We want a desktop robot arm with six axes and a gripper in the catalogue, for schools, teaching labs and small workshops. Students will program it to pick, turn and stack things, and the teacher will carry it out of a cupboard and put it back. Count on 300 a year. We have a machine shop and a print room of our own, and regular suppliers for castings, sheet metal, mouldings, extrusions, gears, springs, rubber, circuit boards and coatings.

It should reach at least 650 mm from the shoulder to the fingertips and turn 140° to either side. It has to lift 1.5 kg and hold it up to 450 mm out from the shoulder, for 10 seconds in any minute. The gripper must open to 90 mm and hold that 1.5 kg without squeezing harder than it needs to. Unloaded, it should come back to the same point within 0.5 mm. One person carries it, so keep it under 6 kg. Folded, it goes on a shelf 600 mm long with 350 mm of height.

It runs indoors, in the dry, from the 24 V, 350 W supply that we already list, and from an ordinary computer over USB. Nobody will let us drill their tables, so it stands under two screw clamps with 40 mm pads. Schools repair things themselves: they must be able to change any drive or lead with ordinary hand tools.

**Design reasoning**

## What the load asks of each axis

The links are 264 mm from shoulder to elbow, 243 to the wrist, 78 to the yaw axis and 182 to the fingertips: 767 mm. Students will try to stretch the arm out fully with the load in it, so I work that out too.

At full stretch the payload gives the shoulder 1.5 × 9.81 × 0.752 = 11.1 N m, and I estimate 15.3 for the arm itself: 26.4 N m. The elbow needs about 14.4, wrist pitch 5.4, and wrist yaw 3.0 when its axis lies level. At 70% of reach, 537 mm, the shoulder needs about 0.7 × 26.4 = 18.5 N m, and I count on 19. Roll sees 1.5 × 9.81 × 0.05 = 0.7 N m if the load hangs 50 mm off its axis. Base yaw only accelerates: the inertia is about 1.8 kg m², so 9 N m gives 5 rad/s².

## Motors in the joints, in two sizes

Motors low down with belts would lighten the arm, but at the elbow by little. Its 375 g drive at 264 mm costs the shoulder 0.375 × 9.81 × 0.264 = 1 N m. A belt on a 25 mm radius pulley would have to pull 14.4 / 0.025 = 580 N instead. The four drives further out, 300 g each, cost 6.8 N m together, but their belts would have to pass all the joints before them. So each joint has a closed, bought actuator with motor, planetary reducer, output bearing, driver and two encoders.

Base, shoulder and elbow use the DM-J4340P, 9 N m rated and 27 peak. The other three axes and the gripper use the DM-J4310, 3 rated and 7 peak. The small one cannot lift the shoulder. The large one everywhere would add 75 g at four places, 507 to 641 mm out: 1.7 N m more at full stretch, and 0.3 of the 0.9 kg that is left for brakes.

The payload is therefore a short-time load. At 19 N m the winding gets (19/9)² = 4.5 times its rated heat, which over 10 s in 60 averages 0.74. With 0.9 kg of brakes, at 21.9 N m, it averages 0.99 before the moves out and back are counted. So the shoulder needs a drive with a higher rated torque, or the brakes further out must be lighter. Between lifts the arm folds onto a rest block.

## Sheet links that fold over each other

The elbow axis lies 54 mm off the forearm's line, so the forearm folds back on top of the upper arm. Without that offset both links would want the same space.

A printed link is tempting. A solid ABS bar 68 × 35 mm has a bending stiffness of about 2,000 × 243,000 = 0.49 × 10⁹ N mm². Two upright 3 mm aluminium sheets, 35 deep, have 70,000 × 21,400 = 1.5 × 10⁹ in the waist. So 5052 sheets carry the load, laser cut and bent. They step in at 45° to a waist; an ABS filler holds them apart there, and PLA panels fill the steps outside. The upper arm's two plates are one part, turned round.

Holes are drilled in a jig after bending, so bend errors do not reach the hole patterns. Elbow plates and wrist cheeks are flat 5 mm sheet, reamed for pins. Bearing seats, spacers and the wrist shelf are turned or milled from 6061.

## Shoulder, elbow and pitch: held on both sides

Each of these cases sits between two link plates. Its output drives one cheek through a 4.5 mm spacer; the other cheek runs on a 6803 bearing behind the case. That bearing's flange slides 1 mm, so an error in width does not load the bearings endwise.

At the elbow, 27 N m on pins 27 mm apart is 1,000 N a pin. One of each pair is a diamond pin, which forgives an error in hole distance. The shoulder is lowered into its fork, so long pins cannot pass; six shoulder screws clamp it. At 2,500 N each, friction of 0.15 and 13.5 mm radius they hold 30 N m.

## Turntable and foot

The fork is one bent 3 mm sheet, 79 mm wide. A needle thrust bearing, 78 mm across, backs its floor where the load presses. Where it lifts, a second ring of screws and an aluminium clamp bar hold it down. Two lugs stop base yaw at 162°.

The foot is 140 × 200 mm under a housing 92 mm square, which leaves about 53 mm of flat ledge on each side for a clamp. Tilt of 28 N m over 70 mm to the front edge asks about 200 N of each clamp. Plastic creeps under bolts, so the four M4 tie bolts pull through disc springs, 557 N each.

## A gripper that opens in half a second

A screw with 2 mm lead would need 25 turns for 50 mm of jaw travel, 12.5 s at 120 rpm. One 16-tooth, module 1 pinion between two racks does it in 358°, about 0.5 s, and keeps the jaws centred. They slow to 10 mm/s before they meet the work. Both ride on one MGN9 rail.

The actuator's rated torque would give 187 N a jaw, which crushes things. The driver is limited to 0.6 N m: 0.6 / 0.008 / 2 = 37.5 N a jaw. With rubber pads at a friction of 0.6 that holds 45 N, three times the payload.

## Which plastics are moulded

There are 22 different printed shapes, and 300 a year does not justify 22 moulds. Loaded pieces and those round the drives and the circuit board are ABS; panels, covers, trim, the forearm's tail block and a guard at the wrist are PLA. Only the foot is moulded, in PA6-GF30: it has the largest footprint and needs no slides.

## Leads and power

Seven 5 mm leads chain the actuators, with power and CAN in one keyed plug. Collars, a cap and cable ties keep plugs from working loose. The elbow's lead flexes in the tightest room and wants a radius of 3.5 × 5 = 17.5 mm. Its grommet is turned 25° so that the loop uses the elbow's whole width; I estimate 18.5 mm at the tightest, with 128 to 133 mm of lead left free. That radius is only 6% over, so the lead's bending life has to be tested before release; if it fails, the mouth in the forearm's filler must give the loop more room.

A board in a case behind the base carries a 20 A fuse and a shunt that burns what a descending arm feeds back. A USB adapter beside it reaches the bus. The supply gives 350 / 24 = 14.6 A; I estimate 10 A when lifting at half speed, and the controller caps it at 14.

## Assembly and repair

The base is built first, then the fork. Upper arm and forearm are each built on their right plate: drives, plugged leads, filler over them, left plate, panels. Links join from the base outward, driven side first. Pins are pressed into plates and hubs while these lie free, never into an actuator, so a drive comes out with screwdriver, hex keys and cutters for the cable ties.

## Check against the brief

- Reach 650 mm: met, 767.
- Base turn 140° each way: met by the joint, 160°; the free loop of the lead from base to shoulder is to be tested at both ends.
- 1.5 kg at 450 mm for 10 s a minute: torque met, about 19 N m at the shoulder even at 537 mm, or 21.5 with 0.9 kg of brakes shared among five drives, against 27 peak, and the other axes stay under their peaks too; winding heat open, at 0.99 of rated with the brakes and without the moves; winding temperature with the brakes' weight and the twist of the stepped link plates to be tested.
- Opening 90 mm: met, 100.
- Gentle hold on 1.5 kg: 37.5 N a jaw by calculation; pad friction to be tested.
- Return within 0.5 mm: to be tested; at full stretch the fingertips are 787 mm from the base's axis, which allows base yaw only 0.036°, so the play in that drive's gears, which no weight holds to one side, has to be measured first, and a drive with less play chosen if it is more.
- Under 6 kg: open until the brakes are weighed; without them the design mass is 4.5 kg, and my sum of the links with foot and board case comes to about 5.1, which leaves 0.9 for all the brakes and what the links gain in width.
- Shelf 600 × 350 mm: met as drawn, about 540 long and 285 high; longer drives with brakes may add 60 mm at the gripper and 65 at wrist yaw.
- Clamps with 40 mm pads: met, 53 mm ledges.
- 24 V, 350 W supply: to be tested at full lifting speed.
- USB: met by the adapter.
- Indoor, dry use: met; there are no seals.
- Repair with hand tools: met for the leads and six of the drives, though the shoulder's six screws want a torque key set to 1.5 N m, which comes with the arm; met for the base drive by a spare unit. Changed alone, that drive would need the shim under the thrust bearing measured and picked again, so its spare comes as one unit with bearing plate, hub, thrust bearing and a shim picked in our shop. With upper arm and rest block off, twelve screws in the fork's floor and the four tie bolts free it.

The weak spots come from my trade-offs, and they stay open. There are no brakes, so the arm drops without power and its swing must be kept clear; a latching stop button comes with it and plugs in between supply and board case. Its contacts break 20 A at 24 V DC, as much as the fuse carries. Shoulder, elbow, wrist pitch, wrist yaw and gripper need drives with a brake on the motor shaft, which springs shut when power or a driver fails and can be let off by hand to free a trapped finger. Links and fork have to be fitted to the length of these drives, and the added weight counted in the shoulder's torque and the 5.1 kg. Even empty, the arm may not stay stretched, since 15.3 N m exceeds the rated 9. At full stretch with the load, the shoulder is within 1 N m of its peak, and 0.9 kg of brakes would put it over, at 29.9. Stretched backward over the shoulder with the load, the fork's floor may yield at the edge of a front screw hole. So the controller has to refuse poses that ask more of the shoulder than the load at 450 mm does, about 19 N m with the gripper pointing down. Backward it has to stop at half of that, since 19 N m would still put 275 × 19 / 26.4 = 198 MPa on the hole's edge, which yields at 193. At these limits the floor has 150 × 19 / 26.4 = 108 MPa forward and 275 × 9.5 / 26.4 = 99 backward. Brakes of 0.9 kg, shared among five drives, would add 0.18 × 9.81 × (0.264 + 3 × 0.45) = 2.9 N m; the limits then rise to 21.9 and 10.95 N m, and the stress to 124 and 114 MPa. The 45° steps in the link plates also twist under load, which a load test must settle. The short rail carriages have an estimated static safety of only 1.6, where handbooks ask about 3 of a guide that takes knocks; longer MGN9H carriages, and the rail they need, have to be worked out.

## Brakes before classrooms

The model below doesn't have the drives with brakes yet, nor the links and fork fitted to them, nor the controller's limits on poses. They hold up its release.

design.py (build123d, millimetres) builds the pieces and their assembly, and ends with product, the parts list, where each made piece names the folder of its shop programs. Its other words: bodies: what moves as one, the first standing still; joins: how the copies of a body hold; joints: a tree, each at 0 in the pose drawn; after: joints that move first; stops: copies that meet at the end of a range; couples: gears, screws, belts and cables; cables: drawn only; order: each copy with the way it comes from, and how far; show: about six seconds of the product at work; stands: false if it is held, hung or bolted down; mounted: what a wall, door or bench holds; beside: lies by the product; carries: the load of its use; yearly: how many are made in a year; spec: the ratings, loads, sizes and flows of such a product; drives: what moves each axis; tools: tool points with their payload. Part 1 of 3:

FILE: design.py
"""Desktop arm with six axes and a rack-and-pinion gripper.

Each link has its own frame: folded, x points to the elbow, z up, and the outputs of J2 to J4 face -y.
The gripper's frame has z along the tool, x up and y along the rail.
"""
import math
from collections import defaultdict, namedtuple

from build123d import *

# ---------------------------------------------------------------- axes and pose
SHOULDER_X, SHOULDER_Z = -20, 140
UPPER_L, FORE_L, ELBOW_RISE, WRIST_L, ROLL_DROP = 264, 243, 54, 78, 2.5
POSE_J2, POSE_J3, POSE_J4 = 35.5, 20.2, 0.3  # degrees from the folded rest

# ---------------------------------------------------------------- fastenings and stock
M3, M3_CLEAR, M3_CORE, M3_SINK = 3, 3.4, 2.5, 6.72  # the sink takes an ISO 10642 head
M4 = 4
TAPPER_PILOT, TAPPER_SINK, TAPPER_L = 2.3, 6, 12
DOWEL_D, DOWEL_L, LONG_DOWEL_L, INSERT_D, INSERT_L = 3, 8, 12, 4, 4
CLINCH_HOLE, CLINCH_SHANK, CLINCH_D, CLINCH_H = 4.2, 0.9, 6.3, 1.5
SHEET, BEND_R, CHEEK_T = 3, 4, 5
LEAD_IN, EDGE, PRINT_GAP, WALL = 0.3, 0.8, 0.2, 3
SEAT_PRESS, SLIP = 0.01, 0.01  # the idle bearings' seats M7, journals and other sliding fits g6
DIAMOND_SHANK, DIAMOND_D, DIAMOND_LAND, DIAMOND_WAIST = 3.04, 2.95, 1, 2.2  # the second pin of a pair is relieved, and takes up 0.08 of error in the holes' distance; its knurl keeps it from turning

# ---------------------------------------------------------------- actuators (Damiao J4340P and J4310 faces)
Actuator = namedtuple("Actuator", "name d length")
LARGE, SMALL = Actuator("Large actuator", 57, 56), Actuator("Small actuator", 56, 45)
OUTPUT_D, OUTPUT_PROUD, OUTPUT_DEPTH, OUTPUT_DOWEL = 34, 1, 8, 4
OUTPUT_PCD, FRONT_PCD, REAR_PCD = 27, 50, 38
SOCKET_W, SOCKET_H, SOCKET_DEPTH, SOCKET_Z = 14, 5.4, 6, 5.5  # XT30 2+2, measured from the case's back
SERVICE_W, SERVICE_H, SERVICE_Z = 6.5, 3.2, 5  # the JST GH service sockets, square to the XT30s
PLUG_HEAD, PLUG_TOP, BOOT_D, BOOT_END, STRAIGHT_HEAD = 6, 4.5, 5.9, 13.5, 8
BOOT_TIE = 11  # a tie round the case straps the boot down, so far from the socket

# ---------------------------------------------------------------- pieces that J2 to J5 share
SPACER_T, CENTRE_HOLE, WINDOW_D = 4.5, 14, 35.5
REAR_T, REAR_LIP_D, FLANGE_T, FLANGE_L, FLANGE_BORE = 6, 23, 5, 10.5, 12
IDLER_BORE, IDLER_D, IDLER_W = 17, 26, 5  # bearing 6803
IDLER_SEAT, IDLER_JOURNAL = IDLER_D - SEAT_PRESS, IDLER_BORE - SLIP
FLOAT, RELIEF_D = 1, 45  # the rear flange slides in its bearing and takes up the error in a fork's width
FITTED_D, FITTED_HOLE, FITTED_GRIP, FITTED_L = 4, 4.1, 6.5, 12  # the shoulder's driving screws have a ground shank, which ends 1 short of the output; their holes take up the error of its pattern
CHEEK_PIN = LONG_DOWEL_L - OUTPUT_DOWEL - SPACER_T  # how far a dowel enters a cheek
PIN_REAMED, PIN_DRILLED = 0.2, 0.7  # past a dowel's end
STANDOFF = OUTPUT_PROUD + SPACER_T  # from a case's face to the cheek
UPPER_HALF, FORE_HALF = (LARGE.length + REAR_T) / 2, (SMALL.length + REAR_T) / 2
FORK_HALF, WRIST_HALF = UPPER_HALF + STANDOFF, FORE_HALF + STANDOFF

# ---------------------------------------------------------------- base
PLATE_X, PLATE_Y, PLATE_T, PLATE_R = 140, 200, 14, 7
BASE_W, BASE_R, HOUSING_TOP, DECK_T = 92, 32, 77, 6
DECK_TOP = HOUSING_TOP + DECK_T
WINDOW_TOP, FRONT_WINDOW_W, SIDE_WINDOW_W = 48, 25, 15
LUG_W, LUG_TOP, LUG_T = 27, 39, 3
HOUSING_WALL, PLATE_SKIN, PLATE_RIB, PLATE_BOSS, RIB_ROOT_R = 6, 3, 2.1, 2.2, 0.7
PLATE_RIBS_X, PLATE_RIBS_Y = (10.5, 31, 50), (10.5, 31, 53, 75)  # each way from the middle; they cross at the tie bolts
DRAFT, RIB_DRAFT, SHUT_OFF = 1, 0.6, 4  # degrees on the moulded base plate: outside, on its ribs, and where steel shuts on steel
TIE_AT, TIE_Z, TIE_HOLE, TIE_SINK, WASHER_D, WASHER_T = 31, 10.1, 4.5, 5.5, 12, 1
SPRING_BORE, SPRING_T, SPRING_FREE, SPRING_FITTED, SPRING_COUNT = 4.2, 0.6, 1, 0.7, 3  # disc springs under each tie bolt: drawn flat, then let off by 0.4 of a turn
BASE_PIN, BASE_PIN_BOSS, DECK_PIN, PLATE_PIN = (38.5, 17.5), 9, 4, 6  # two pins key the housing to each plate, and enter the plates so far
LEAD_D, STRAP_X, STRAP_W, STRAP_T, STRAP_Z, SADDLE_L, SADDLE_TOP = 5, -42, 2.5, 1, 15.4, 7.5, 18.6  # the cable ties in the front and rear windows
GROMMET_L, GROMMET_W, GROMMET_H, GROMMET_LIP = 24, 14, 8, 1.5  # its slot passes an angled plug, 14 x 12, with 0.7 at the corners
BOSS_D, J1_FACE = 62, 72
J1_LEAD_Z = J1_FACE - LARGE.length + SOCKET_Z
MAIN_BORE, MAIN_D, MAIN_W = 35, 44, 5  # bearing 6707
MAIN_SEAT, MAIN_JOURNAL = MAIN_D - SEAT_PRESS / 2, MAIN_BORE - SLIP  # K7 for the thin outer ring; the hub is pushed in by hand, as the rear flanges are
MAIN_Z, MAIN_LIP_D = J1_FACE + OUTPUT_PROUD, 40
THRUST_BORE, THRUST_D, THRUST_H, RACE_T = 55, 78, 5, 1  # AXK 5578 between two AS washers
FORK_Z = 84.5
THRUST_Z = FORK_Z - THRUST_H
SHIM_BORE, SHIM_D, SHIM_T, SHIM_STEP = 60, 75, 0.5, 0.2  # DIN 988, under the needles' track; 0.3 to 0.8 is picked so that the thrust bearing stands 0 to 0.05 above the hub
RECESS_Z = THRUST_Z - SHIM_T
HUB_SHOULDER = RECESS_Z + 0.3  # the 6707 only centres the hub
RING_PCD, RING_BOSS, HUB_PILOT, HUB_RIM = 42, 3, 2.5, 1.5  # a second ring of screws holds the fork's floor to the hub
STOP_HALF, STOP_ROOT, STOP_IN, STOP_OUT, STOP_TOP = 9, 20.6, 24.4, 27, 82.5  # two lugs of 18 degrees meet at 162 each way

# ---------------------------------------------------------------- board case: it lies in the supply's line behind the base
CASE_AT, CASE_L, CASE_W, CASE_H, CASE_R, CASE_WALL = (119, 112), 73, 86, 24, 3, 1.8
CASE_SCREW, CASE_POST, BOARD_POST, BOARD_PILOT = (31.5, 38, 4), 7, 5.6, (1.7, 5.4)
BOARD_L, BOARD_W, BOARD_T, BOARD_Z, BOARD_Y, BOARD_HOLE = 68, 50, 1.6, 6.2, 9, 2.7
BOARD_HOLES = [(a * 30, b * 21) for a in (-1, 1) for b in (-1, 1)]
CASE_SPLIT = BOARD_Z + BOARD_T
POWER_Y, CAN_Y, FUSE_AT, CAN_INLET, BRAKE_AT = -9.5, 2.5, (-7, -17.2), (23.5, 8), (-9, 12.5)  # on the board
ADAPTER_L, ADAPTER_W, ADAPTER_X, ADAPTER_Y = 34, 22, -10, -29.5
ADAPTER_HOLES = [(-13.5, -7), (13.5, -7)]

# ---------------------------------------------------------------- fork
FORK_R, FORK_FRONT, FORK_BACK = 28.5, -37, 32
REST_FRONT, REST_TOP, REST_SCREW = 11, 105, (20.5, 99.5)
BAR_FRONT, BAR_W, BAR_H, BAR_L = 13, 12, 8, 64  # the clamp bar under the rest block holds the floor's rear corners down

# ---------------------------------------------------------------- upper arm (origin on J2)
END_R, UPPER_TOP, UPPER_BOTTOM, UPPER_WAIST = 29, 26, -9, 10
UPPER_HEEL, UPPER_KNEE, UPPER_BEND = 46, 57, 62.5
UPPER_FILLER_X, UPPER_PANEL_X, UPPER_LEAD_Y = 37, 65, 6.5
WAY_W, RIB_T, BRIDGE = 6, 2, 10  # the leads' grooves and the ribs in the fillers
UPPER_SCREWS = [(x, z) for x in (42.5, UPPER_L - 42.5) for z in (17, -8)]
UPPER_PANEL_SCREWS = [(138, 11), (172, 11)]
UPPER_WINDOWS = [(48, 133, 4), (143, 167, 1), (177, 216, 2)]  # from, to, how many
UPPER_COVER_X, UPPER_COVER_KNEE, UPPER_COVER_EDGE = 99, 125, 17
UPPER_TRIANGLES = [(125, 12, -0.5, 7.5), (138.5, 13, 8, 0.5), (147, 10, -0.5, 5.5), (156.5, 11, 5.5, -0.5), (166, 10, -0.5, 5), (175, 6, 2.5, -1)]  # x, width, base, apex
SLASH_X, SLASH_Z, SLASH_PITCH, SLASH_L, SLASH_W = 84, 7.5, 5.8, 11.5, 3.2
TRIM_T, TRIM_DEPTH, PANEL_CHAMFER, PANEL_FLOOR, COVER_T, COVER_GAP, BARB, LEDGE = 1.6, 1, 4, 3, 1.8, 0.1, 1.4, 0.3

# ---------------------------------------------------------------- forearm (origin on J4)
FORE_TOP, FORE_BOTTOM, FORE_WAIST, FORE_KNEE, FORE_BEND, TAIL_BEND = 19.5, -13, 6.5, 34, 51, 192.5
ELBOW_X, ELBOW_R, ELBOW_PCD, ELBOW_BOSS_R = 213, 22, 28, 19
FORE_HEEL, TAIL_FRONT, TAIL_TIP, TAIL_HEEL = (18, -27), 248, 273, (256.5, -2.5)
FORE_FILLER_X, FORE_PANEL_X, FORE_PANEL_END, FORE_LEAD_Y = 37, 53.5, 179, 3
FORE_LEAD_KNEE, GROMMET_SLANT, GROMMET_RUN = 182, 25, 21  # the lead turns toward the right plate and runs so far to its grommet's seat, so that its loop has the elbow's whole width
MOUTH_X, MOUTH_RIGHT, MOUTH_TOP = 208, 29, 11.5  # the room for that loop in the filler's end
FORE_SCREWS = [(42.5, 13.5), (42.5, -7)]
TAIL_SCREWS = [(253.5, 15), (264.5, 15), (253.5, 3.5)]
FORE_PANEL_SCREWS = [(120, 13.5), (158, 13.5)]
FORE_WINDOWS = [(48, 115, 3), (125, 153, 1), (163, 185, 1)]
FORE_COVER_X, FORE_COVER_KNEE, FORE_COVER_EDGE = 106, 128, -4
COVER_NOSE = 0.7  # the slanted ends stop short of a feather edge
FORE_TRIANGLES = [(130, 10, 5.5, 0), (139, 10, 0, 5.5), (148, 10, 5.5, 0), (159, 12, 0.5, 7.5), (170, 12, 8, 0.5)]
BADGE_END, BADGE_Z, BADGE_H = 112, 3, 16

# ---------------------------------------------------------------- wrist (origin on J4) and roll bracket (origin where J5 crosses J6)
CHEEK_R, CHEEK_TOP, CHEEK_TIP = 27.5, 55, -74
SHELF_Z, SHELF_T, SHELF_BACK, SHELF_R, J5_FACE = 38.5, 8, -24, 36, 43
SHELF_SCREWS, SHELF_SLOT_X = (-51, -41, -31), -37.5
SHELF_PINS = (-58.5, -36)  # blind pins in both cheeks carry the shelf's moment
BRACKET_TOP, BRACKET_W, BRACKET_R, BRACKET_END, J6_BACK = J5_FACE - STANDOFF + ROLL_DROP, 56, 32, -23, 23
GUARD_T, GUARD_TOP, GUARD_BOTTOM = 7, -8, -37
GUARD_SCREW, COLLAR_LIFT = (23.5, -18.5), 0.4  # the collar stands clear of these screws' tips
RING_D, EAR_R, RING_WINDOW = 63, 39, (26, 14)  # the trapezoid windows over the service sockets: wide at the seam, narrow at the actuator's back
CAP_T, CAP_SEAM, CAP_SKIRT, CAP_WINDOW_TOP, WING_X, SEAM_BREAK = 3, -9, 17, -0.8, 15, 0.3
CAP_EAR_R, CAP_EAR_ROOT, CAP_EAR_TIP, CAP_EAR_CROWN = 38, 25, 19, 1.2
CAP_SCREW, CAP_PILOT, CAP_PEG, RING_HOLE = (30.2, 9.6), (1.7, 6), (2.2, 3), 2.4  # two screws in the front ear and two pegs in the rear one hold the ring to the cap
SEAT_H, SEAT_WINDOW_Z, CLAMP_RING, CLAMP_H, CLAMP_FLOOR = SOCKET_Z + PLUG_TOP, 3.4, 4.6, 8, 3
EAR_W, EAR_BEVEL, EAR_SCREW, EAR_NOTCH, HOOD_W, HOOD_RAMP, BOOT_WINDOW = 28, (4, 7), (32.5, 10.5), 6.2, 17, (36, 25), 10
DISC_D, DISC_T, CUP_FLOOR, CUP_H, CUP_BORE, RADIAL_Z = 49, 6.5, 3.5, 10.5, 28, 6.5
DISC_BORE = 18
TOOL_X = J6_BACK - 2 * SMALL.length - OUTPUT_PROUD - DISC_T - CUP_FLOOR

# ---------------------------------------------------------------- gripper (origin on its actuator's face)
CARRIER_T, CARRIER_HOLE, BEAM_W, WEB_TOP = 4, 37, 11, 10.5
TAB_W, TAB_IN, TAB_ROOT, TAB_OUT, TAB_TOP = 28, 24.5, 25.5, 34, 22
RAIL_Z, RAIL_W, RAIL_H, RAIL_L, RAIL_PITCH = 22.6, 9, 6.5, 170, 20  # MGN9
CARRIAGE_W, CARRIAGE_H, CARRIAGE_L, CARRIAGE_Y, CARRIAGE_HOLES, CARRIAGE_TAP = 20, 10, 29, 20, (15, 10), 3  # MGN9C
STROKE, END_CAP_T, END_CAP_W, END_CAP_TOP = 50, 8, 21, 31
END_CAP_Y = CARRIAGE_Y + CARRIAGE_L / 2 + 1 + STROKE
MODULE, TEETH, BACKLASH, PINION_BORE, PINION_HUB_D, FLAT = 1, 16, 0.1, 6, 12, 2.5
PITCH_R = MODULE * TEETH / 2
RACK_Z, RACK_W, RACK_TAIL, RACK_GAPS = 15, 7, -58, range(-17, 10)
JAW_W, JAW_IN, JAW_OUT, JAW_TOP, JAW_SLOT, JAW_RELIEF, JAW_EDGE = 38, 4, 31, 39, CARRIAGE_W + 0.2, 1.5, 0.5  # the channel locates the block on its carriage, within the backlash
RACK_LINE, RACK_SCREWS, RACK_DOWELS, RACK_BORE_D, RACK_BORE_DEPTH = -15, (12.5, 21.5), (7, 28), 6, 6
GUIDE_W, GUIDE_PLAY = 14, 0.3  # a rib on each tab backs the rack at the pinion
PILLAR_AF, PILLAR_H, PILLAR_STUD, PILLAR_TAP, PILLAR_BORE = 5, 6, 6, 4.5, 8  # hex pillars hold the block to its carriage and take the finger's screws
PILLAR_Z = RAIL_Z + CARRIAGE_H - CARRIAGE_TAP + 0.5 + PILLAR_STUD
PINION_FLANGE_D, PINION_FLANGE_T, PINION_SEAT, PINION_SHAFT_END, SET_SCREW_Z = 36, 4, 8, 21, 11
FINGER_L, FINGER_FOOT, FINGER_POCKET, FINGER_BEVEL = 65, 7.1, 22.4, 1.2  # the foot keeps its screws 0.5 off the floors of the pillars' holes
FINGER_RIBS = [(-7.5, 2.5, 5), (-4.2, 4.8, 11), (-0.6, 6.8, 17), (1.2, 10.6, 21), (1, 16.4, 17), (0.5, 22.5, 10)]  # across, along, length
PAD_T, PAD_PROUD, TIP_PAD, ROOT_PAD = 1.5, 0.5, (30, 8), (20, 12)

FLIP = Rot(180, 0, 0)
UP = (Align.CENTER, Align.CENTER, Align.MIN)
DOWN = (Align.CENTER, Align.CENTER, Align.MAX)
Round = namedtuple("Round", "x y r")  # a circle that an outline wraps, anticlockwise


# ================================================================ drawing aids
def contour(*nodes):
    """An anticlockwise outline through corners (x, y), rounded corners (x, y, r) and round the circles Round(x, y, r)."""
    spots = [Vector(n[0], n[1]) for n in nodes]
    radii = [n.r if isinstance(n, Round) else 0 for n in nodes]
    runs = []
    for i in range(len(nodes)):
        k = (i + 1) % len(nodes)
        gap = spots[k] - spots[i]
        way = gap.normalized().rotate(Axis.Z, -math.degrees(math.asin((radii[k] - radii[i]) / gap.length)))
        out = Vector(way.Y, -way.X)
        runs.append([spots[i] + out * radii[i], spots[k] + out * radii[k], way])
    arcs = []
    for i, node in enumerate(nodes):
        before, after = runs[i - 1], runs[i]
        if len(node) == 3 and not isinstance(node, Round):
            back = node[2] * math.tan(math.radians(before[2].get_angle(after[2])) / 2)
            before[1], after[0] = before[1] - before[2] * back, after[0] + after[2] * back
        arcs.append(Edge.make_tangent_arc(before[1], before[2], after[0]) if len(node) == 3 else None)
    return Face(Wire([e for arc, run in zip(arcs, runs) for e in (arc, Edge.make_line(run[0], run[1])) if e]))


def mirrored(nodes, axis):
    """Nodes followed by their mirror image across "x" or "y"."""
    return [*nodes, *(Round(*m) if isinstance(n, Round) else m for n in reversed(nodes) for m in [(n[0], -n[1], *n[2:]) if axis == "x" else (-n[0], *n[1:])])]


def across(face, half, mode=Mode.ADD):
    """A side outline (x, z), drawn through from -half to half in y."""
    extrude(Plane.XZ * face, half, both=True, mode=mode)


def upright(face, z0, z1, mode=Mode.ADD):
    extrude(Pos(0, 0, z0) * face, z1 - z0, dir=(0, 0, 1), mode=mode)


def along(face, x0, x1, mode=Mode.ADD):
    """A section (y, z), drawn from x0 to x1."""
    extrude(Plane.YZ.offset(x0) * face, x1 - x0, dir=(1, 0, 0), mode=mode)


def block(x0, x1, y0, y1, z0, z1, mode=Mode.ADD):
    with Locations((x0, y0, z0)):
        Box(x1 - x0, y1 - y0, z1 - z0, align=Align.MIN, mode=mode)


def disc(d, z0, z1, mode=Mode.ADD):
    with Locations((0, 0, z0)):
        Cylinder(d / 2, z1 - z0, align=UP, mode=mode)


def turned(points, mode=Mode.ADD):
    """A profile (radius, z), revolved about z."""
    revolve(Plane.XZ * contour(*points), Axis.Z, mode=mode)


def holes(seats, d, depth, start=0):
    """A seat is a place on a face with its z pointing out of the work."""
    with Locations(*[s * Pos(0, 0, -start) for s in seats]):
        Cylinder(d / 2, depth, align=DOWN, mode=Mode.SUBTRACT)


def sunk(seats, depth, head=M3_SINK, above=0):
    """Clearance holes with a 90 degree countersink, and a counterbore above it."""
    holes(seats, M3_CLEAR, depth)
    with Locations(*seats):
        Cone(M3_CLEAR / 2, head / 2, (head - M3_CLEAR) / 2, align=DOWN, mode=Mode.SUBTRACT)
    if above:
        holes(seats, head, above, -above)


def blind_tapped(seats, depth, start=0):
    holes(seats, M3, depth, start)
    holes(seats, M3_CORE, depth + 1, start)


def pin_holes(seats, entry=CHEEK_PIN):
    """Blind reamed holes for dowels that enter so far."""
    holes(seats, DOWEL_D, entry + PIN_REAMED)
    holes(seats, DOWEL_D - 0.2, entry + PIN_DRILLED)


def face_at(origin, out, x=(1, 0, 0)):
    return Location(Plane(origin, x, out))


def left(x, z, half):
    return face_at((x, -half, z), (0, -1, 0))


def right(x, z, half):
    return face_at((x, half, z), (0, 1, 0))


def circle_of(frame, d, count, start=0, z=0):
    return [frame * Rot(0, 0, start + k * 360 / count) * Pos(d / 2, 0, z) for k in range(count)]


def output_screws(frame=Pos(), z=0):
    return circle_of(frame, OUTPUT_PCD, 6, 0, z)


def output_dowels(frame=Pos(), z=0):
    return circle_of(frame, OUTPUT_PCD, 2, 30, z)


def front_screws(frame=Pos(), z=0):
    return circle_of(frame, FRONT_PCD, 6, 0, z)


def rear_screws(frame=Pos(), z=0):
    return circle_of(frame, REAR_PCD, 4, 45, z)


def back_of(face, size):
    return face * Pos(0, 0, -size.length) * Rot(180, 0, 0)


def sockets(face, size):
    """Both sockets of a case: x points out of the socket, z toward the output."""
    return circle_of(face, size.d, 2, 0, SOCKET_Z - size.length)


def joggle(bends, off, slack=0):
    """Corners (x, half width, radius) of a line that lies off outside the middle of a joggled plate."""
    shift, middle = off * math.tan(math.radians(22.5)) + slack, BEND_R + SHEET / 2
    return [(x + way * shift, half + off, middle + turn * off) for (x, half), way, turn in zip(bends, (1, 1, -1, -1), (1, -1, -1, 1))]


def on_left(nodes):
    return [(n[0], -n[1], *n[2:]) for n in nodes]


def edge_line(bends, off, x0, x1, slack=0):
    return [(x0, bends[0][1] + off), *joggle(bends, off, slack), (x1, bends[-1][1] + off)]


# The middle lines of the joggled plates, and the seats of screws that several pieces share.
UPPER_STEP, FORE_STEP, TAIL_HALF = UPPER_HALF - UPPER_WAIST, FORE_HALF - FORE_WAIST, FORK_HALF - SHEET
UPPER_BENDS = [(x, half + SHEET / 2) for x, half in ((UPPER_BEND, UPPER_HALF), (UPPER_BEND + UPPER_STEP, UPPER_WAIST), (UPPER_L - UPPER_BEND - UPPER_STEP, UPPER_WAIST), (UPPER_L - UPPER_BEND, UPPER_HALF))]
FORE_BENDS = [(x, half + SHEET / 2) for x, half in ((FORE_BEND, FORE_HALF), (FORE_BEND + FORE_STEP, FORE_WAIST), (TAIL_BEND - TAIL_HALF + FORE_WAIST, FORE_WAIST), (TAIL_BEND, TAIL_HALF))]
UPPER_OUT, FORE_OUT = UPPER_HALF + SHEET, FORE_HALF + SHEET
J1_SEAT = Pos(0, 0, J1_FACE)
J5_SEAT = face_at((-WRIST_L, 0, J5_FACE), (0, 0, -1))
J5_OUTPUT = face_at((0, 0, J5_FACE + ROLL_DROP), (0, 0, -1))
J6_SEAT = face_at((J6_BACK - SMALL.length, 0, 0), (-1, 0, 0), (0, 1, 0))
TIE_SEATS = [face_at((a * TIE_AT, b * TIE_AT, TIE_Z), (0, 0, -1)) for a in (-1, 1) for b in (-1, 1)]
CASE = Pos(*CASE_AT, 0) * Rot(0, 0, -90)  # its x points the way the current goes
BOARD_SEAT, ADAPTER_SEAT = Pos(0, BOARD_Y, BOARD_Z), Pos(ADAPTER_X, ADAPTER_Y, CASE_SPLIT) * Rot(0, 0, 180)
CASE_SEATS = [Pos(a * CASE_SCREW[0], b * CASE_SCREW[1], CASE_SCREW[2]) * FLIP for a in (-1, 1) for b in (-1, 1)]
BOARD_POSTS = [BOARD_SEAT * Pos(*p) for p in BOARD_HOLES] + [ADAPTER_SEAT * Pos(*p) for p in ADAPTER_HOLES]
BASE_PINS = [Pos(way * BASE_PIN[0], way * BASE_PIN[1]) for way in (-1, 1)]
FLOOR_SEATS, RING_SEATS = output_screws(z=FORK_Z + SHEET), circle_of(Pos(), RING_PCD, 6, -30, FORK_Z + SHEET)
BAR_SEATS = [s * Pos(0, 0, BAR_H) for s in RING_SEATS[:2]]
REST_SEATS = [side(*REST_SCREW, FORK_HALF + SHEET) for side in (left, right)]
CHEEK_CLOCK = {left: 30, right: 0}
J6_SCREW_SEATS = rear_screws(back_of(J6_SEAT, SMALL), SHEET)
GUARD_SEATS = [face_at((J6_BACK + SHEET + GUARD_T, way * GUARD_SCREW[0], GUARD_SCREW[1]), (1, 0, 0), (0, 1, 0)) for way in (-1, 1)]
SHELF_GROMMET = face_at((SHELF_SLOT_X, 0, SHELF_Z + SHELF_T), (0, 0, 1), (0, 1, 0))
FORE_GROMMET = Pos(FORE_LEAD_KNEE, FORE_LEAD_Y) * Rot(0, 0, GROMMET_SLANT) * face_at((GROMMET_RUN, 0, 0), (1, 0, 0), (0, 1, 0))
RADIAL_SEATS = [Rot(0, 0, 30 + 60 * k) * face_at((SMALL.d / 2 - LEAD_IN, 0, RADIAL_Z), (1, 0, 0), (0, 1, 0)) for k in range(6)]  # on the cup
DISC_SEATS = [Rot(0, 0, 30 + 60 * k) * face_at((DISC_D / 2, 0, DISC_T + CUP_FLOOR - RADIAL_Z), (1, 0, 0), (0, 1, 0)) for k in range(6)]
EAR_SEATS = [Pos(a * EAR_SCREW[0], b * EAR_SCREW[1], SEAT_H + CLAMP_FLOOR) for a in (-1, 1) for b in (-1, 1)]
RAIL_SEATS = [Pos(0, way * k * RAIL_PITCH, RAIL_Z + RAIL_H - 3.5) for way in (-1, 1) for k in (2, 3, 4)]
CARRIAGE_SEATS = [Pos(a * CARRIAGE_HOLES[0] / 2, CARRIAGE_Y + b * CARRIAGE_HOLES[1] / 2, RAIL_Z + CARRIAGE_H) for a in (-1, 1) for b in (-1, 1)]
FINGER_SEATS = [s * Pos(0, 0, JAW_TOP + FINGER_FOOT - s.position.Z) for s in CARRIAGE_SEATS]
PILLAR_SEATS = [s * Pos(0, 0, PILLAR_Z - s.position.Z) for s in CARRIAGE_SEATS]
RACK_SEATS = [Pos(RACK_LINE, y, JAW_TOP - RACK_BORE_DEPTH) for y in RACK_SCREWS]
RACK_PINS = [Pos(RACK_LINE, y, RACK_Z + RACK_W) for y in RACK_DOWELS]
TIP_PAD_SEAT, ROOT_PAD_SEAT = left(0, JAW_TOP + FINGER_L - 27, 0) * Rot(0, 0, 90), left(0, JAW_TOP + FINGER_FOOT + 5, 0)


def base_pins(z):
    return [Pos(0, 0, z) * s for s in BASE_PINS]


def fork_seats(side):
    return output_screws(side(SHOULDER_X, SHOULDER_Z, FORK_HALF + SHEET))


def upper_case_seats(side):
    return [s for x in (0, UPPER_L) for s in front_screws(side(x, 0, UPPER_OUT))]


def upper_filler_seats(side):
    return [side(x, z, UPPER_OUT) for x, z in UPPER_SCREWS]


def upper_panel_seats(side):
    return [side(x, z, UPPER_WAIST + SHEET + PANEL_FLOOR) for x, z in UPPER_PANEL_SCREWS]


def fore_case_seats(side):
    return front_screws(side(0, 0, FORE_OUT))


def fore_filler_seats(side):
    return [side(x, z, FORE_OUT) for x, z in FORE_SCREWS]


def fore_panel_seats(side):
    return [side(x, z, FORE_WAIST + SHEET + PANEL_FLOOR) for x, z in FORE_PANEL_SCREWS]


def tail_seats(side):
    return [side(x, z, FORK_HALF) for x, z in TAIL_SCREWS]


def elbow_seats(side):
    return circle_of(side(ELBOW_X, 0, FORK_HALF + CHEEK_T), ELBOW_PCD, 4)


def elbow_pins(side):
    """Two dowels between the screws, on the face that elbow plate and forearm plate share."""
    off = ELBOW_PCD / 2 * math.sin(math.radians(45))
    return [side(ELBOW_X + way * off, -way * off, FORK_HALF) for way in (-1, 1)]


def clinch_seats(side):
    return [s * Pos(0, 0, -CHEEK_T - SHEET) * FLIP for s in elbow_seats(side)]


def elbow_pin_seats(side):
    drive = output_dowels(left(FORE_L, -ELBOW_RISE, FORK_HALF)) if side is left else []
    return [s * FLIP for s in elbow_pins(side) + drive]


def shelf_pins(side):
    return [side(x, SHELF_Z + SHELF_T / 2, WRIST_HALF) for x in SHELF_PINS]


def cheek_pin_seats(side):
    drive = output_dowels(left(0, 0, WRIST_HALF) * Rot(0, 0, CHEEK_CLOCK[left])) if side is left else []
    return [s * FLIP for s in shelf_pins(side) + drive]


def j3_seats(side):
    return output_screws(side(FORE_L, -ELBOW_RISE, FORK_HALF + CHEEK_T))


def j4_seats(side):
    return output_screws(side(0, 0, WRIST_HALF + CHEEK_T) * Rot(0, 0, CHEEK_CLOCK[side]))


def shelf_seats(side):
    return [side(x, SHELF_Z + SHELF_T / 2, WRIST_HALF + CHEEK_T) for x in SHELF_SCREWS]


def both(seats):
    return seats(left) + seats(right)


# ================================================================ base
def base_outline(inset=0):
    half = BASE_W / 2 - inset
    return contour(*[(a * half, b * half, BASE_R - inset) for a, b in ((1, -1), (1, 1), (-1, 1), (-1, -1))])


def arch(width, z0, z1, r):
    return contour((-width / 2, z0), (width / 2, z0), (width / 2, z1, r), (-width / 2, z1, r))


def lug_rooms(gap=PRINT_GAP):
    """The recesses in the housing's corners for the four lugs that clock it on the base plate."""
    with BuildPart() as lugs:
        for turn in (45, 135):
            extrude(Rot(0, 0, turn) * (Plane.XZ * arch(LUG_W + 2 * gap, PLATE_T - 1, LUG_TOP + gap, 5)), BASE_W, both=True)
        upright(base_outline(-gap), 0, HOUSING_TOP, Mode.INTERSECT)
        upright(base_outline(LUG_T + gap), 0, HOUSING_TOP, Mode.SUBTRACT)
    return lugs.part


def saddles():
    """The saddles for the cable ties, from inside the plate's skin."""
    with BuildPart() as pair:
        with BuildSketch(Plane.XY.offset(PLATE_T)) as foot:
            with Locations((STRAP_X, 0), (-STRAP_X, 0)):
                Rectangle(SADDLE_L, LEAD_D)
        extrude(foot.sketch, SADDLE_TOP - PLATE_T, taper=SHUT_OFF)
        extrude(foot.sketch, -PLATE_SKIN - 0.5, taper=-SHUT_OFF)
    return pair.part


def base_plate_outside():
    """All that the mould's cavity forms."""
    lean = (LUG_TOP - PLATE_T) * math.tan(math.radians(RIB_DRAFT))
    with BuildPart() as lugs:
        loft([Pos(0, 0, PLATE_T) * base_outline(), Pos(0, 0, LUG_TOP) * base_outline(lean)], ruled=True)
        loft([Pos(0, 0, PLATE_T) * base_outline(LUG_T), Pos(0, 0, LUG_TOP) * base_outline(LUG_T - lean)], ruled=True, mode=Mode.SUBTRACT)
        flanks = contour(*mirrored([(LUG_W / 2, PLATE_T), (LUG_W / 2 - lean, LUG_TOP, 5)], "y"))
        extrude([Rot(0, 0, turn) * (Plane.XZ * flanks) for turn in (45, 135)], BASE_W, both=True, mode=Mode.INTERSECT)
    with BuildPart() as plate:
        with BuildSketch():
            RectangleRounded(PLATE_X, PLATE_Y, PLATE_R)
        extrude(amount=PLATE_T, taper=DRAFT)
        chamfer(plate.edges().group_by(Axis.Z)[-1], EDGE)
        add([lugs.part, saddles()])
        holes(base_pins(PLATE_T), DOWEL_D, PLATE_PIN)
    return plate.part


def base_plate_coring():
    """All that the mould's core forms: the cells between the ribs, the tie bolts' seats and the eyes of the saddles."""
    seat, slope = (WASHER_D + 0.6) / 2, math.tan(math.radians(RIB_DRAFT))
    depth = PLATE_T - PLATE_SKIN
    tip = PLATE_RIB - 2 * depth * slope
    with BuildPart() as cells:
        with BuildSketch() as plan:
            RectangleRounded(PLATE_X - 2 * PLATE_SKIN, PLATE_Y - 2 * PLATE_SKIN, PLATE_R - PLATE_SKIN)
            with Locations(*[(way * x, 0) for x in PLATE_RIBS_X for way in (-1, 1)]):
                Rectangle(tip, PLATE_Y, mode=Mode.SUBTRACT)
            with Locations(*[(0, way * y) for y in PLATE_RIBS_Y for way in (-1, 1)]):
                Rectangle(PLATE_X, tip, mode=Mode.SUBTRACT)
            with Locations(*[(s.position.X, s.position.Y) for s in TIE_SEATS]):
                Circle(seat + PLATE_BOSS, mode=Mode.SUBTRACT)
            fillet([v for v in plan.vertices() if not (abs(v.X) > PLATE_RIBS_X[-1] + tip and abs(v.Y) > PLATE_RIBS_Y[-1] + tip)], 1.2)
        extrude(amount=depth, taper=RIB_DRAFT)
        fillet(cells.edges().group_by(Axis.Z)[-1], RIB_ROOT_R)
        floor, boss = PLATE_T - PLATE_PIN - PLATE_BOSS, DOWEL_D / 2 + PLATE_BOSS
        with Locations(*base_pins(floor)):
            Cone(boss - 0.2, boss, depth - floor, align=UP, mode=Mode.SUBTRACT)
        with Locations(*[(s.position.X, s.position.Y, 0) for s in TIE_SEATS]):
            Cone(seat + TIE_Z * slope, seat, TIE_Z, align=UP)
            Cone(TIE_HOLE / 2 + PLATE_T * slope, TIE_HOLE / 2, PLATE_T, align=UP)
    with BuildPart() as eyes:
        for x in (STRAP_X, -STRAP_X):
            across(Pos(x, 0) * contour(*mirrored([(STRAP_W / 2 + 0.7, depth - 0.5), (STRAP_W / 2 + 0.4, STRAP_Z)], "y")), LEAD_D)
        add(saddles(), mode=Mode.INTERSECT)
    return cells.part + eyes.part


def make_base_plate():
    with BuildPart() as plate:
        add(base_plate_outside())
        add(base_plate_coring(), mode=Mode.SUBTRACT)
    return plate.part


def make_base_housing():
    with BuildPart() as housing:
        upright(base_outline(), PLATE_T, HOUSING_TOP)
        disc(BOSS_D + 2 * PRINT_GAP, 0, HOUSING_TOP, Mode.SUBTRACT)
        chamfer(housing.edges().filter_by(GeomType.CIRCLE).group_by(Axis.Z)[-1].sort_by(SortBy.RADIUS)[0], 0.5)
        with BuildSketch():  # hollow between the windows
            add(base_outline(HOUSING_WALL))
            Rectangle(BASE_W, FRONT_WINDOW_W + HOUSING_WALL, mode=Mode.SUBTRACT)
            Rectangle(SIDE_WINDOW_W + HOUSING_WALL, BASE_W, mode=Mode.SUBTRACT)
            with Locations(*[(s.position.X, s.position.Y) for s in TIE_SEATS]):
                Circle(HOUSING_WALL, mode=Mode.SUBTRACT)
            with Locations(*BASE_PINS):
                Circle(BASE_PIN_BOSS / 2, mode=Mode.SUBTRACT)
        extrude(amount=J1_FACE, mode=Mode.SUBTRACT)
        for turn, width, r in ((0, SIDE_WINDOW_W, 5), (90, FRONT_WINDOW_W, 4)):
            for way in (0, 180):  # windows, with chamfered rims
                wall = Plane(Rot(0, 0, turn + way) * left(0, 0, BASE_W / 2))
                extrude(wall * arch(width, 0, WINDOW_TOP, r), -BASE_W / 2, mode=Mode.SUBTRACT)
                loft([wall * arch(width + 2 * EDGE, 0, WINDOW_TOP + EDGE, r + EDGE), wall.offset(-EDGE) * arch(width, 0, WINDOW_TOP, r)], ruled=True, mode=Mode.SUBTRACT)
                # a pocket over each window, on a 45 degree haunch for printing
                inner, depth = BASE_W / 2 - HOUSING_WALL, BASE_W / 2 - HOUSING_WALL - BOSS_D / 2
                pocket = contour((-inner, J1_FACE), (-inner, WINDOW_TOP + WALL + depth + WALL), (depth + WALL - inner, WINDOW_TOP + WALL), (depth + WALL - inner, J1_FACE))
                extrude(Rot(0, 0, turn + way) * (Plane.YZ * pocket), width / 2, both=True, mode=Mode.SUBTRACT)
        add(lug_rooms(), mode=Mode.SUBTRACT)
        holes(TIE_SEATS, TIE_HOLE, HOUSING_TOP)
        holes(base_pins(HOUSING_TOP), DOWEL_D, LONG_DOWEL_L - DECK_PIN + 1)
        holes([s * FLIP for s in base_pins(PLATE_T)], DOWEL_D, LONG_DOWEL_L - PLATE_PIN + 1)
    return housing.part


def stop_flank(y):
    return y * math.tan(math.radians(STOP_HALF))


def stop_outline():
    return contour(*mirrored([(stop_flank(y), y, LEAD_IN) for y in (STOP_IN, STOP_OUT)], "y"))


def make_bearing_plate():
    with BuildPart() as plate:
        upright(base_outline(), HOUSING_TOP, DECK_TOP)
        chamfer(plate.edges().group_by(Axis.Z)[-1], LEAD_IN)
        disc(BOSS_D, J1_FACE, HOUSING_TOP)
        # Seats of the 6707, of the shim and of the thrust bearing
        turned([(0, J1_FACE), (MAIN_LIP_D / 2, J1_FACE), (MAIN_LIP_D / 2, MAIN_Z), (MAIN_SEAT / 2, MAIN_Z), (MAIN_SEAT / 2, RECESS_Z - LEAD_IN), (MAIN_SEAT / 2 + LEAD_IN, RECESS_Z),
                (SHIM_D / 2 + 0.1, RECESS_Z), (SHIM_D / 2 + 0.1, RECESS_Z + SHIM_STEP), (THRUST_D / 2 + 0.1, RECESS_Z + SHIM_STEP),
                (THRUST_D / 2 + 0.1, DECK_TOP - LEAD_IN), (THRUST_D / 2 + 0.1 + LEAD_IN, DECK_TOP), (0, DECK_TOP)], Mode.SUBTRACT)
        sunk(front_screws(z=RECESS_Z), RECESS_Z - J1_FACE)
        upright(stop_outline(), RECESS_Z, STOP_TOP)
        holes(TIE_SEATS, M4, DECK_TOP)
        with Locations(*[(s.position.X, s.position.Y, DECK_TOP) for s in TIE_SEATS]):
            Cone(M4 / 2, TIE_SINK / 2, (TIE_SINK - M4) / 2, align=DOWN, mode=Mode.SUBTRACT)
        pin_holes([s * FLIP for s in base_pins(HOUSING_TOP)], DECK_PIN)
    return plate.part


def hub_outline():
    """The hub's flange round its ring of screws; one corner is drawn out to the lug that meets the bearing plate's."""
    corners = [Round(s.position.X, s.position.Y, RING_BOSS) for s in RING_SEATS[:-1]]
    return contour(*corners, *mirrored([(-stop_flank(STOP_ROOT), -STOP_ROOT, 3.5), (-stop_flank(STOP_OUT), -STOP_OUT, LEAD_IN)], "y"))

def make_turntable_hub():
    with BuildPart() as hub:
        turned([(0, MAIN_Z), (MAIN_JOURNAL / 2 - LEAD_IN, MAIN_Z), (MAIN_JOURNAL / 2, MAIN_Z + LEAD_IN), (MAIN_JOURNAL / 2, HUB_SHOULDER), (0, HUB_SHOULDER)])
        upright(hub_outline(), HUB_SHOULDER, FORK_Z)
        disc(THRUST_BORE - 0.1, FORK_Z - HUB_RIM, FORK_Z)  # centres the upper thrust washer
        disc(CENTRE_HOLE - 0.2, FORK_Z, FORK_Z + HUB_PILOT)
        chamfer(hub.edges().group_by(Axis.Z)[-1], LEAD_IN)
        holes(output_screws(z=FORK_Z), M3_CLEAR, FORK_Z - MAIN_Z)
        holes(output_dowels(z=FORK_Z), DOWEL_D, FORK_Z - MAIN_Z)
        holes(RING_SEATS, M3, FORK_Z - HUB_SHOULDER, SHEET)
    return hub.part


def fork_cheek():
    """A cheek's nodes above the bend."""
    foot = FORK_Z + SHEET + BEND_R
    return [(FORK_BACK, foot), Round(SHOULDER_X, SHOULDER_Z, FORK_R), (FORK_FRONT, foot)]


def make_fork():
    out, top = FORK_HALF + SHEET, SHOULDER_Z + FORK_R + 1
    with BuildPart() as fork:
        # The bends have a radius that 3 mm sheet bears
        along(contour(*mirrored([(out, FORK_Z, BEND_R + SHEET), (out, top), (FORK_HALF, top), (FORK_HALF, FORK_Z + SHEET, BEND_R)], "y")), -60, 60)
        across(contour((FORK_FRONT, FORK_Z), (FORK_BACK, FORK_Z), *fork_cheek()), out, Mode.INTERSECT)
        holes([left(SHOULDER_X, SHOULDER_Z, out)], CENTRE_HOLE, 2 * out)
        disc(CENTRE_HOLE, FORK_Z, FORK_Z + SHEET, Mode.SUBTRACT)
        sunk(both(fork_seats) + FLOOR_SEATS + RING_SEATS[2:], SHEET)
        holes(RING_SEATS[:2], M3_CLEAR, SHEET)  # under the clamp bar
        sunk(REST_SEATS, SHEET, TAPPER_SINK)
        holes(fork_seats(left), FITTED_HOLE, SHEET)  # reamed for the fitted screws
        holes(output_dowels(z=FORK_Z + SHEET), DOWEL_D, SHEET)
    return fork.part


def make_clamp_bar():
    floor = FORK_Z + SHEET
    with BuildPart() as bar:
        block(BAR_FRONT, BAR_FRONT + BAR_W, -BAR_L / 2, BAR_L / 2, floor, floor + BAR_H)
        sunk(BAR_SEATS, BAR_H)
    return bar.part


def make_rest_block():
    floor, half = FORK_Z + SHEET, FORK_HALF - PRINT_GAP
    with BuildPart() as rest:
        across(contour((REST_FRONT, floor), (FORK_BACK - 1, floor), (FORK_BACK - 1, floor + 3), (FORK_BACK - 7, REST_TOP, 2), (REST_FRONT + 1.5, REST_TOP), (REST_FRONT, REST_TOP - 1.5)), half)
        along(contour(*mirrored([(half - BEND_R, floor), (half, floor + BEND_R), (half, REST_TOP)], "y")), 0, FORK_BACK, Mode.INTERSECT)
        block(BAR_FRONT - PRINT_GAP, BAR_FRONT + BAR_W + PRINT_GAP, -half, half, floor, floor + BAR_H + PRINT_GAP, Mode.SUBTRACT)  # it straddles the clamp bar
        holes(REST_SEATS, TAPPER_PILOT, TAPPER_L + 1)
    return rest.part


# ================================================================ joint pieces
def ring_profile(bore, d, height):
    r, big, c = bore / 2, d / 2, LEAD_IN
    return [(r + c, 0), (big - c, 0), (big, c), (big, height - c), (big - c, height), (r + c, height), (r, height - c), (r, c)]


def make_front_spacer():
    with BuildPart() as spacer:
        turned(ring_profile(CENTRE_HOLE, OUTPUT_D, SPACER_T))
        holes(output_screws(z=SPACER_T), FITTED_HOLE, SPACER_T)
        holes(output_dowels(z=SPACER_T), DOWEL_D, SPACER_T)
    return spacer.part


FLANGE_TOP = REAR_T + STANDOFF
RELIEF_Z = FLANGE_TOP - FLANGE_T - FLOAT
IDLER_Z = RELIEF_Z - IDLER_W


def rear_spacer_profile():
    seat, relief = IDLER_SEAT / 2, RELIEF_D / 2
    return [(REAR_LIP_D / 2, 0), *ring_profile(IDLER_SEAT, SMALL.d, REAR_T)[1:5], (relief + REAR_T - RELIEF_Z, REAR_T), (relief, RELIEF_Z),
            (seat + LEAD_IN, RELIEF_Z), (seat, RELIEF_Z - LEAD_IN), (seat, IDLER_Z), (REAR_LIP_D / 2, IDLER_Z)]


def make_rear_spacer():
    with BuildPart() as spacer:
        turned(rear_spacer_profile())  # the bore seats a 6803
        sunk(rear_screws(z=RELIEF_Z), RELIEF_Z)
        holes(front_screws(z=REAR_T), M3, REAR_T)
    return spacer.part


def flange_profile():
    tip, under, c = FLANGE_TOP - FLANGE_L, FLANGE_TOP - FLANGE_T, LEAD_IN
    return [(FLANGE_BORE / 2, tip), (IDLER_JOURNAL / 2 - c, tip), (IDLER_JOURNAL / 2, tip + c), (IDLER_JOURNAL / 2, under), (OUTPUT_D / 2 - c, under),
            (OUTPUT_D / 2, under + c), (OUTPUT_D / 2, FLANGE_TOP - EDGE), (OUTPUT_D / 2 - EDGE, FLANGE_TOP), (FLANGE_BORE / 2, FLANGE_TOP)]


def make_rear_flange():
    with BuildPart() as flange:  # pushed home it clears the cheek by FLOAT, and its screws draw it out
        turned(flange_profile())
        holes(output_screws(z=FLANGE_TOP), M3, FLANGE_T)
    return flange.part


# ================================================================ upper arm and forearm
def joggled_strip(bends, x0, x1):
    """The left plate seen from above."""
    return contour(*on_left(edge_line(bends, SHEET / 2, x0, x1)), *on_left(edge_line(bends, -SHEET / 2, x0, x1))[::-1])


def filler_plan(bends, x0, x1):
    return contour(*mirrored(on_left(edge_line(bends, -SHEET / 2, x0, x1, -PRINT_GAP)), "x"))


def upper_plate_nodes():
    def end(x, way):
        return [(x + way * 17, UPPER_TOP, 10), Round(x, 0, END_R), (x + way * UPPER_HEEL, -END_R, 3), (x + way * UPPER_KNEE, UPPER_BOTTOM, 4)]
    return end(0, 1) + end(UPPER_L, -1)[::-1]


def make_upper_plate():
    with BuildPart() as plate:
        across(contour(*upper_plate_nodes()), FORK_HALF)
        upright(joggled_strip(UPPER_BENDS, -40, UPPER_L + 40), -40, 40, Mode.INTERSECT)
        holes([left(x, 0, UPPER_OUT) for x in (0, UPPER_L)], WINDOW_D, SHEET)
        sunk(upper_case_seats(left), SHEET)
        sunk(upper_filler_seats(left), SHEET, TAPPER_SINK)
        holes(upper_waist_seats(), M3_CLEAR, SHEET)
    return plate.part


def upper_waist_seats():
    """The same plate serves both sides, so it has the panel's holes both ways round."""
    return [left(x, z, UPPER_WAIST + SHEET) for at, z in UPPER_PANEL_SCREWS for x in (at, UPPER_L - at)]


def lead_way(middle):
    """A groove along a line (x, y), open to the right plate: the filler goes on over the plugged lead."""
    floor = [(x, y - WAY_W / 2) for x, y in middle]
    upright(contour(*floor, (floor[-1][0], FORK_HALF), (floor[0][0], FORK_HALF)), -WAY_W / 2, WAY_W / 2, Mode.SUBTRACT)


def filler_windows(spans, z0, z1):
    """Lightening windows behind the plates, haunched to a short bridge for printing."""
    for start, end, count in spans:
        pitch = (end - start + RIB_T) / count
        haunch = (pitch - RIB_T - BRIDGE) / 2
        for k in range(count):
            x0, x1 = start + k * pitch, start + (k + 1) * pitch - RIB_T
            across(contour((x0 + haunch, z0), (x1 - haunch, z0), (x1, z0 + haunch), (x1, z1, 2), (x0, z1, 2), (x0, z0 + haunch)), FORK_HALF, Mode.SUBTRACT)


def make_upper_filler():
    x0, x1, port = UPPER_FILLER_X, UPPER_L - UPPER_FILLER_X, LARGE.length - SOCKET_Z - UPPER_HALF
    with BuildPart() as filler:
        upright(filler_plan(UPPER_BENDS, x0, x1), -END_R, UPPER_TOP)
        across(contour((UPPER_HEEL, -END_R), (UPPER_L - UPPER_HEEL, -END_R), (UPPER_L - UPPER_KNEE, UPPER_BOTTOM, 4), (UPPER_KNEE, UPPER_BOTTOM, 4)), FORK_HALF, Mode.SUBTRACT)
        with Locations((x0 - 30, 0, UPPER_TOP), (x1 + 30, 0, UPPER_TOP)):  # scallops
            Cone(29.5, 35, 20, align=DOWN, mode=Mode.SUBTRACT)
        block(x0, UPPER_HEEL - 1, -20, 20, REST_TOP - SHOULDER_Z, -END_R)  # foot that lies on the rest block when folded
        lead_way([(x0, port), (x0 + 3, port), (76, UPPER_LEAD_Y), (UPPER_L - 76, UPPER_LEAD_Y), (x1 - 3, port), (x1, port)])
        for x, way in ((x0 + WALL, 1), (x1 - WALL, -1)):  # hollow heels
            across(contour((x, WALL - END_R), (x + way * 4, WALL - END_R), (x + way * 11, -13), (x, -13)), FORK_HALF, Mode.SUBTRACT)
        filler_windows(UPPER_WINDOWS, UPPER_BOTTOM + WALL, UPPER_TOP - WALL)
        holes(both(upper_filler_seats) + both(upper_panel_seats), TAPPER_PILOT, TAPPER_L + 1)
    return filler.part


def panel_section(half, z0, z1, grow=0):
    """A link's section over its panels, with chamfered edges."""
    half, z0, z1, cut, r = half + grow, z0 - grow, z1 + grow, PANEL_CHAMFER + 0.6 * grow, 4 + grow
    return contour(*mirrored([(half - cut, z0), (half, z0 + cut, r), (half, z1 - cut, r), (half - cut, z1)], "y"))


def panel_blank(bends, half, x0, x1, z0, z1, seats):
    """The shell that fills the left plate's joggle."""
    along(panel_section(half, z0, z1), x0, x1)
    start, first, (xa, waist, _), (xb, _, _), last, end = edge_line(bends, SHEET / 2, 0, UPPER_L, 0.5)
    line = [start, first[:2], (xa - 4, waist + 4), (xa + 1.2, waist), (xb - 1.2, waist), (xb + 4, waist + 4), last[:2], end]  # facets clear the bends' radii
    upright(contour((0, -50), (UPPER_L, -50), *on_left(line)[::-1]), z0, z1, Mode.INTERSECT)
    with BuildPart() as hollow:  # open toward the plate, with a boss for each screw
        along(panel_section(half, z0, z1, -WALL), x0 + 4 * WALL, x1 - 4 * WALL)
        holes([s * Pos(0, 0, half) for s in seats], TAPPER_SINK + 4, 2 * half)
    add(hollow.part, mode=Mode.SUBTRACT)


def slot_outline(length, width):
    return contour(Round((width - length) / 2, 0, width / 2), Round((length - width) / 2, 0, width / 2))


def recess(seats, face, depth):
    for seat in seats:
        extrude(seat * face, -depth, mode=Mode.SUBTRACT)


def slash_seats():
    return [left(SLASH_X + k * SLASH_PITCH, SLASH_Z, UPPER_OUT) * Rot(0, 0, 45) for k in range(5)]


def grip_marks(x, z, half):
    recess([left(x + 3 * k, z, half) * Rot(0, 0, 50) for k in range(3)], slot_outline(3.4, 1.2), 0.6)


Barb = namedtuple("Barb", "start end ledge way")  # way: from the ledge toward the cover's edge
UPPER_BARB, FORE_BARB = Barb(135, 195, UPPER_COVER_EDGE - 2.4, 1), Barb(134, 175, FORE_COVER_EDGE + 2.4, -1)


def barb_section(half, barb, gap=0):
    """A square ledge on a chamfered root, with a 35 degree ramp."""
    steps = [(0, LEDGE - BARB - 0.2 - gap), (BARB - LEDGE, -0.2 - gap), (BARB - LEDGE, -gap), (BARB + gap, -gap), (BARB + gap, 0.3 + gap), (0, 2.3 + gap)]
    return contour(*[(depth - half - COVER_GAP, barb.ledge + barb.way * rise) for depth, rise in steps])


def barb_groove(half, barb):
    along(barb_section(half, barb, PRINT_GAP), barb.start - 0.3, barb.end + 0.3, Mode.SUBTRACT)


def make_upper_panel_left():
    with BuildPart() as panel:
        panel_blank(UPPER_BENDS, UPPER_OUT, UPPER_PANEL_X, UPPER_L - UPPER_PANEL_X, UPPER_BOTTOM, UPPER_TOP, upper_panel_seats(left))
        recess(slash_seats(), slot_outline(SLASH_L + 2 * PRINT_GAP, SLASH_W + 2 * PRINT_GAP), TRIM_DEPTH)
        grip_marks(76, UPPER_BOTTOM + 6.5, UPPER_OUT)
        barb_groove(UPPER_OUT, UPPER_BARB)
        sunk(upper_panel_seats(left), PANEL_FLOOR, TAPPER_SINK, UPPER_HALF)
    return panel.part


def other_hand(piece):
    with BuildPart() as twin:
        add(piece)
        mirror(about=Plane.XZ, mode=Mode.REPLACE)
    return twin.part


def make_upper_panel_right():
    return other_hand(make_upper_panel_left())


def cover_shell(half, z0, z1, side_outline, triangles, barb):
    """A channel that snaps over both panels of a link."""
    along(panel_section(half, z0, z1, COVER_T + COVER_GAP), 0, UPPER_L)
    along(panel_section(half, z0, z1, COVER_GAP), 0, UPPER_L, Mode.SUBTRACT)
    across(side_outline, FORK_HALF + 2, Mode.INTERSECT)
    for x, width, base, apex in triangles:
        across(contour((x - width / 2, base, 0.3), (x + width / 2, base, 0.3), (x, apex, 0.3)), FORK_HALF + 2, Mode.SUBTRACT)
    ridge = barb_section(half, barb)
    for face in (ridge, ridge.mirror(Plane.YZ)):
        along(face, barb.start, barb.end)


def make_upper_cover():
    end, low = UPPER_L - UPPER_PANEL_X, UPPER_BOTTOM - 3
    with BuildPart() as cover:
        cover_shell(UPPER_OUT, UPPER_BOTTOM, UPPER_TOP, contour((UPPER_COVER_X, low), (end - 7, low), (end, low + 7), (end, UPPER_COVER_EDGE, 1), (UPPER_COVER_KNEE, UPPER_COVER_EDGE, 10),
                                                               (UPPER_COVER_X, UPPER_BOTTOM - COVER_NOSE)), UPPER_TRIANGLES, UPPER_BARB)
    return cover.part


def make_slash():
    with BuildPart() as slash:
        upright(slot_outline(SLASH_L, SLASH_W), -TRIM_DEPTH, TRIM_T - TRIM_DEPTH)
    return slash.part


def tail_nodes():
    return [(*TAIL_HEEL, 4), (TAIL_TIP + 3, FORE_TOP, 2)]


def fore_plate_nodes():
    return [(25, FORE_TOP, 8), Round(0, 0, END_R), (*FORE_HEEL, 4), (FORE_KNEE, FORE_BOTTOM, 6), (ELBOW_X - 16, FORE_BOTTOM, 3), Round(ELBOW_X, 0, ELBOW_BOSS_R), (TAIL_FRONT - 8, TAIL_HEEL[1] - 3, 10), *tail_nodes()]


def make_forearm_plate_left():
    with BuildPart() as plate:
        across(contour(*fore_plate_nodes()), FORK_HALF + 1)
        upright(joggled_strip(FORE_BENDS, -40, TAIL_TIP + 10), -40, 40, Mode.INTERSECT)
        holes([left(0, 0, FORE_OUT)], WINDOW_D, SHEET)
        holes([left(ELBOW_X, 0, FORK_HALF)], CENTRE_HOLE, SHEET)
        sunk(fore_case_seats(left), SHEET)
        sunk(fore_filler_seats(left) + tail_seats(left), SHEET, TAPPER_SINK)
        holes(clinch_seats(left), CLINCH_HOLE, SHEET)
        holes(elbow_pins(left), DOWEL_D, SHEET)
        holes(fore_panel_seats(left), M3_CLEAR, SHEET, PANEL_FLOOR)
    return plate.part


def make_forearm_plate_right():
    return other_hand(make_forearm_plate_left())


def make_forearm_filler():
    x0, x1, port = FORE_FILLER_X, ELBOW_X + ELBOW_BOSS_R, SMALL.length - SOCKET_Z - FORE_HALF
    seat, slope = FORE_GROMMET.position, math.tan(math.radians(GROMMET_SLANT))
    mouth = contour((MOUTH_X, -FORE_HALF), (x1, -FORE_HALF), (x1, MOUTH_RIGHT), (seat.X - (MOUTH_RIGHT - seat.Y) * slope, MOUTH_RIGHT), (MOUTH_X, seat.Y - (MOUTH_X - seat.X) / slope))
    with BuildPart() as filler:
        upright(filler_plan(FORE_BENDS, x0, x1), -ELBOW_BOSS_R, FORE_TOP)
        across(contour((x0, FORE_TOP), (x0, FORE_BOTTOM), (ELBOW_X - 16, FORE_BOTTOM, 3), Round(ELBOW_X, 0, ELBOW_BOSS_R - 0.2), (ELBOW_X + 7.5, FORE_TOP)), FORK_HALF, Mode.INTERSECT)
        lead_way([(x0, port), (x0 + 2, port), (65, FORE_LEAD_Y), (FORE_LEAD_KNEE, FORE_LEAD_Y), (seat.X, seat.Y), (x1, seat.Y)])
        upright(mouth, -ELBOW_BOSS_R, MOUTH_TOP, Mode.SUBTRACT)  # the lead enters from below
        recess([FORE_GROMMET], slot_outline(GROMMET_L, GROMMET_W), GROMMET_H + 0.5)
        filler_windows(FORE_WINDOWS, FORE_BOTTOM + WALL, FORE_TOP - WALL)
        holes(both(fore_filler_seats) + both(fore_panel_seats), TAPPER_PILOT, TAPPER_L + 1)
        holes(both(elbow_seats), CLINCH_D + 0.5, CLINCH_H + 1.1, CHEEK_T + SHEET)  # room for the elbow's nuts and dowels
        holes(both(elbow_pins), DOWEL_D + 1, 2, SHEET)
    return filler.part
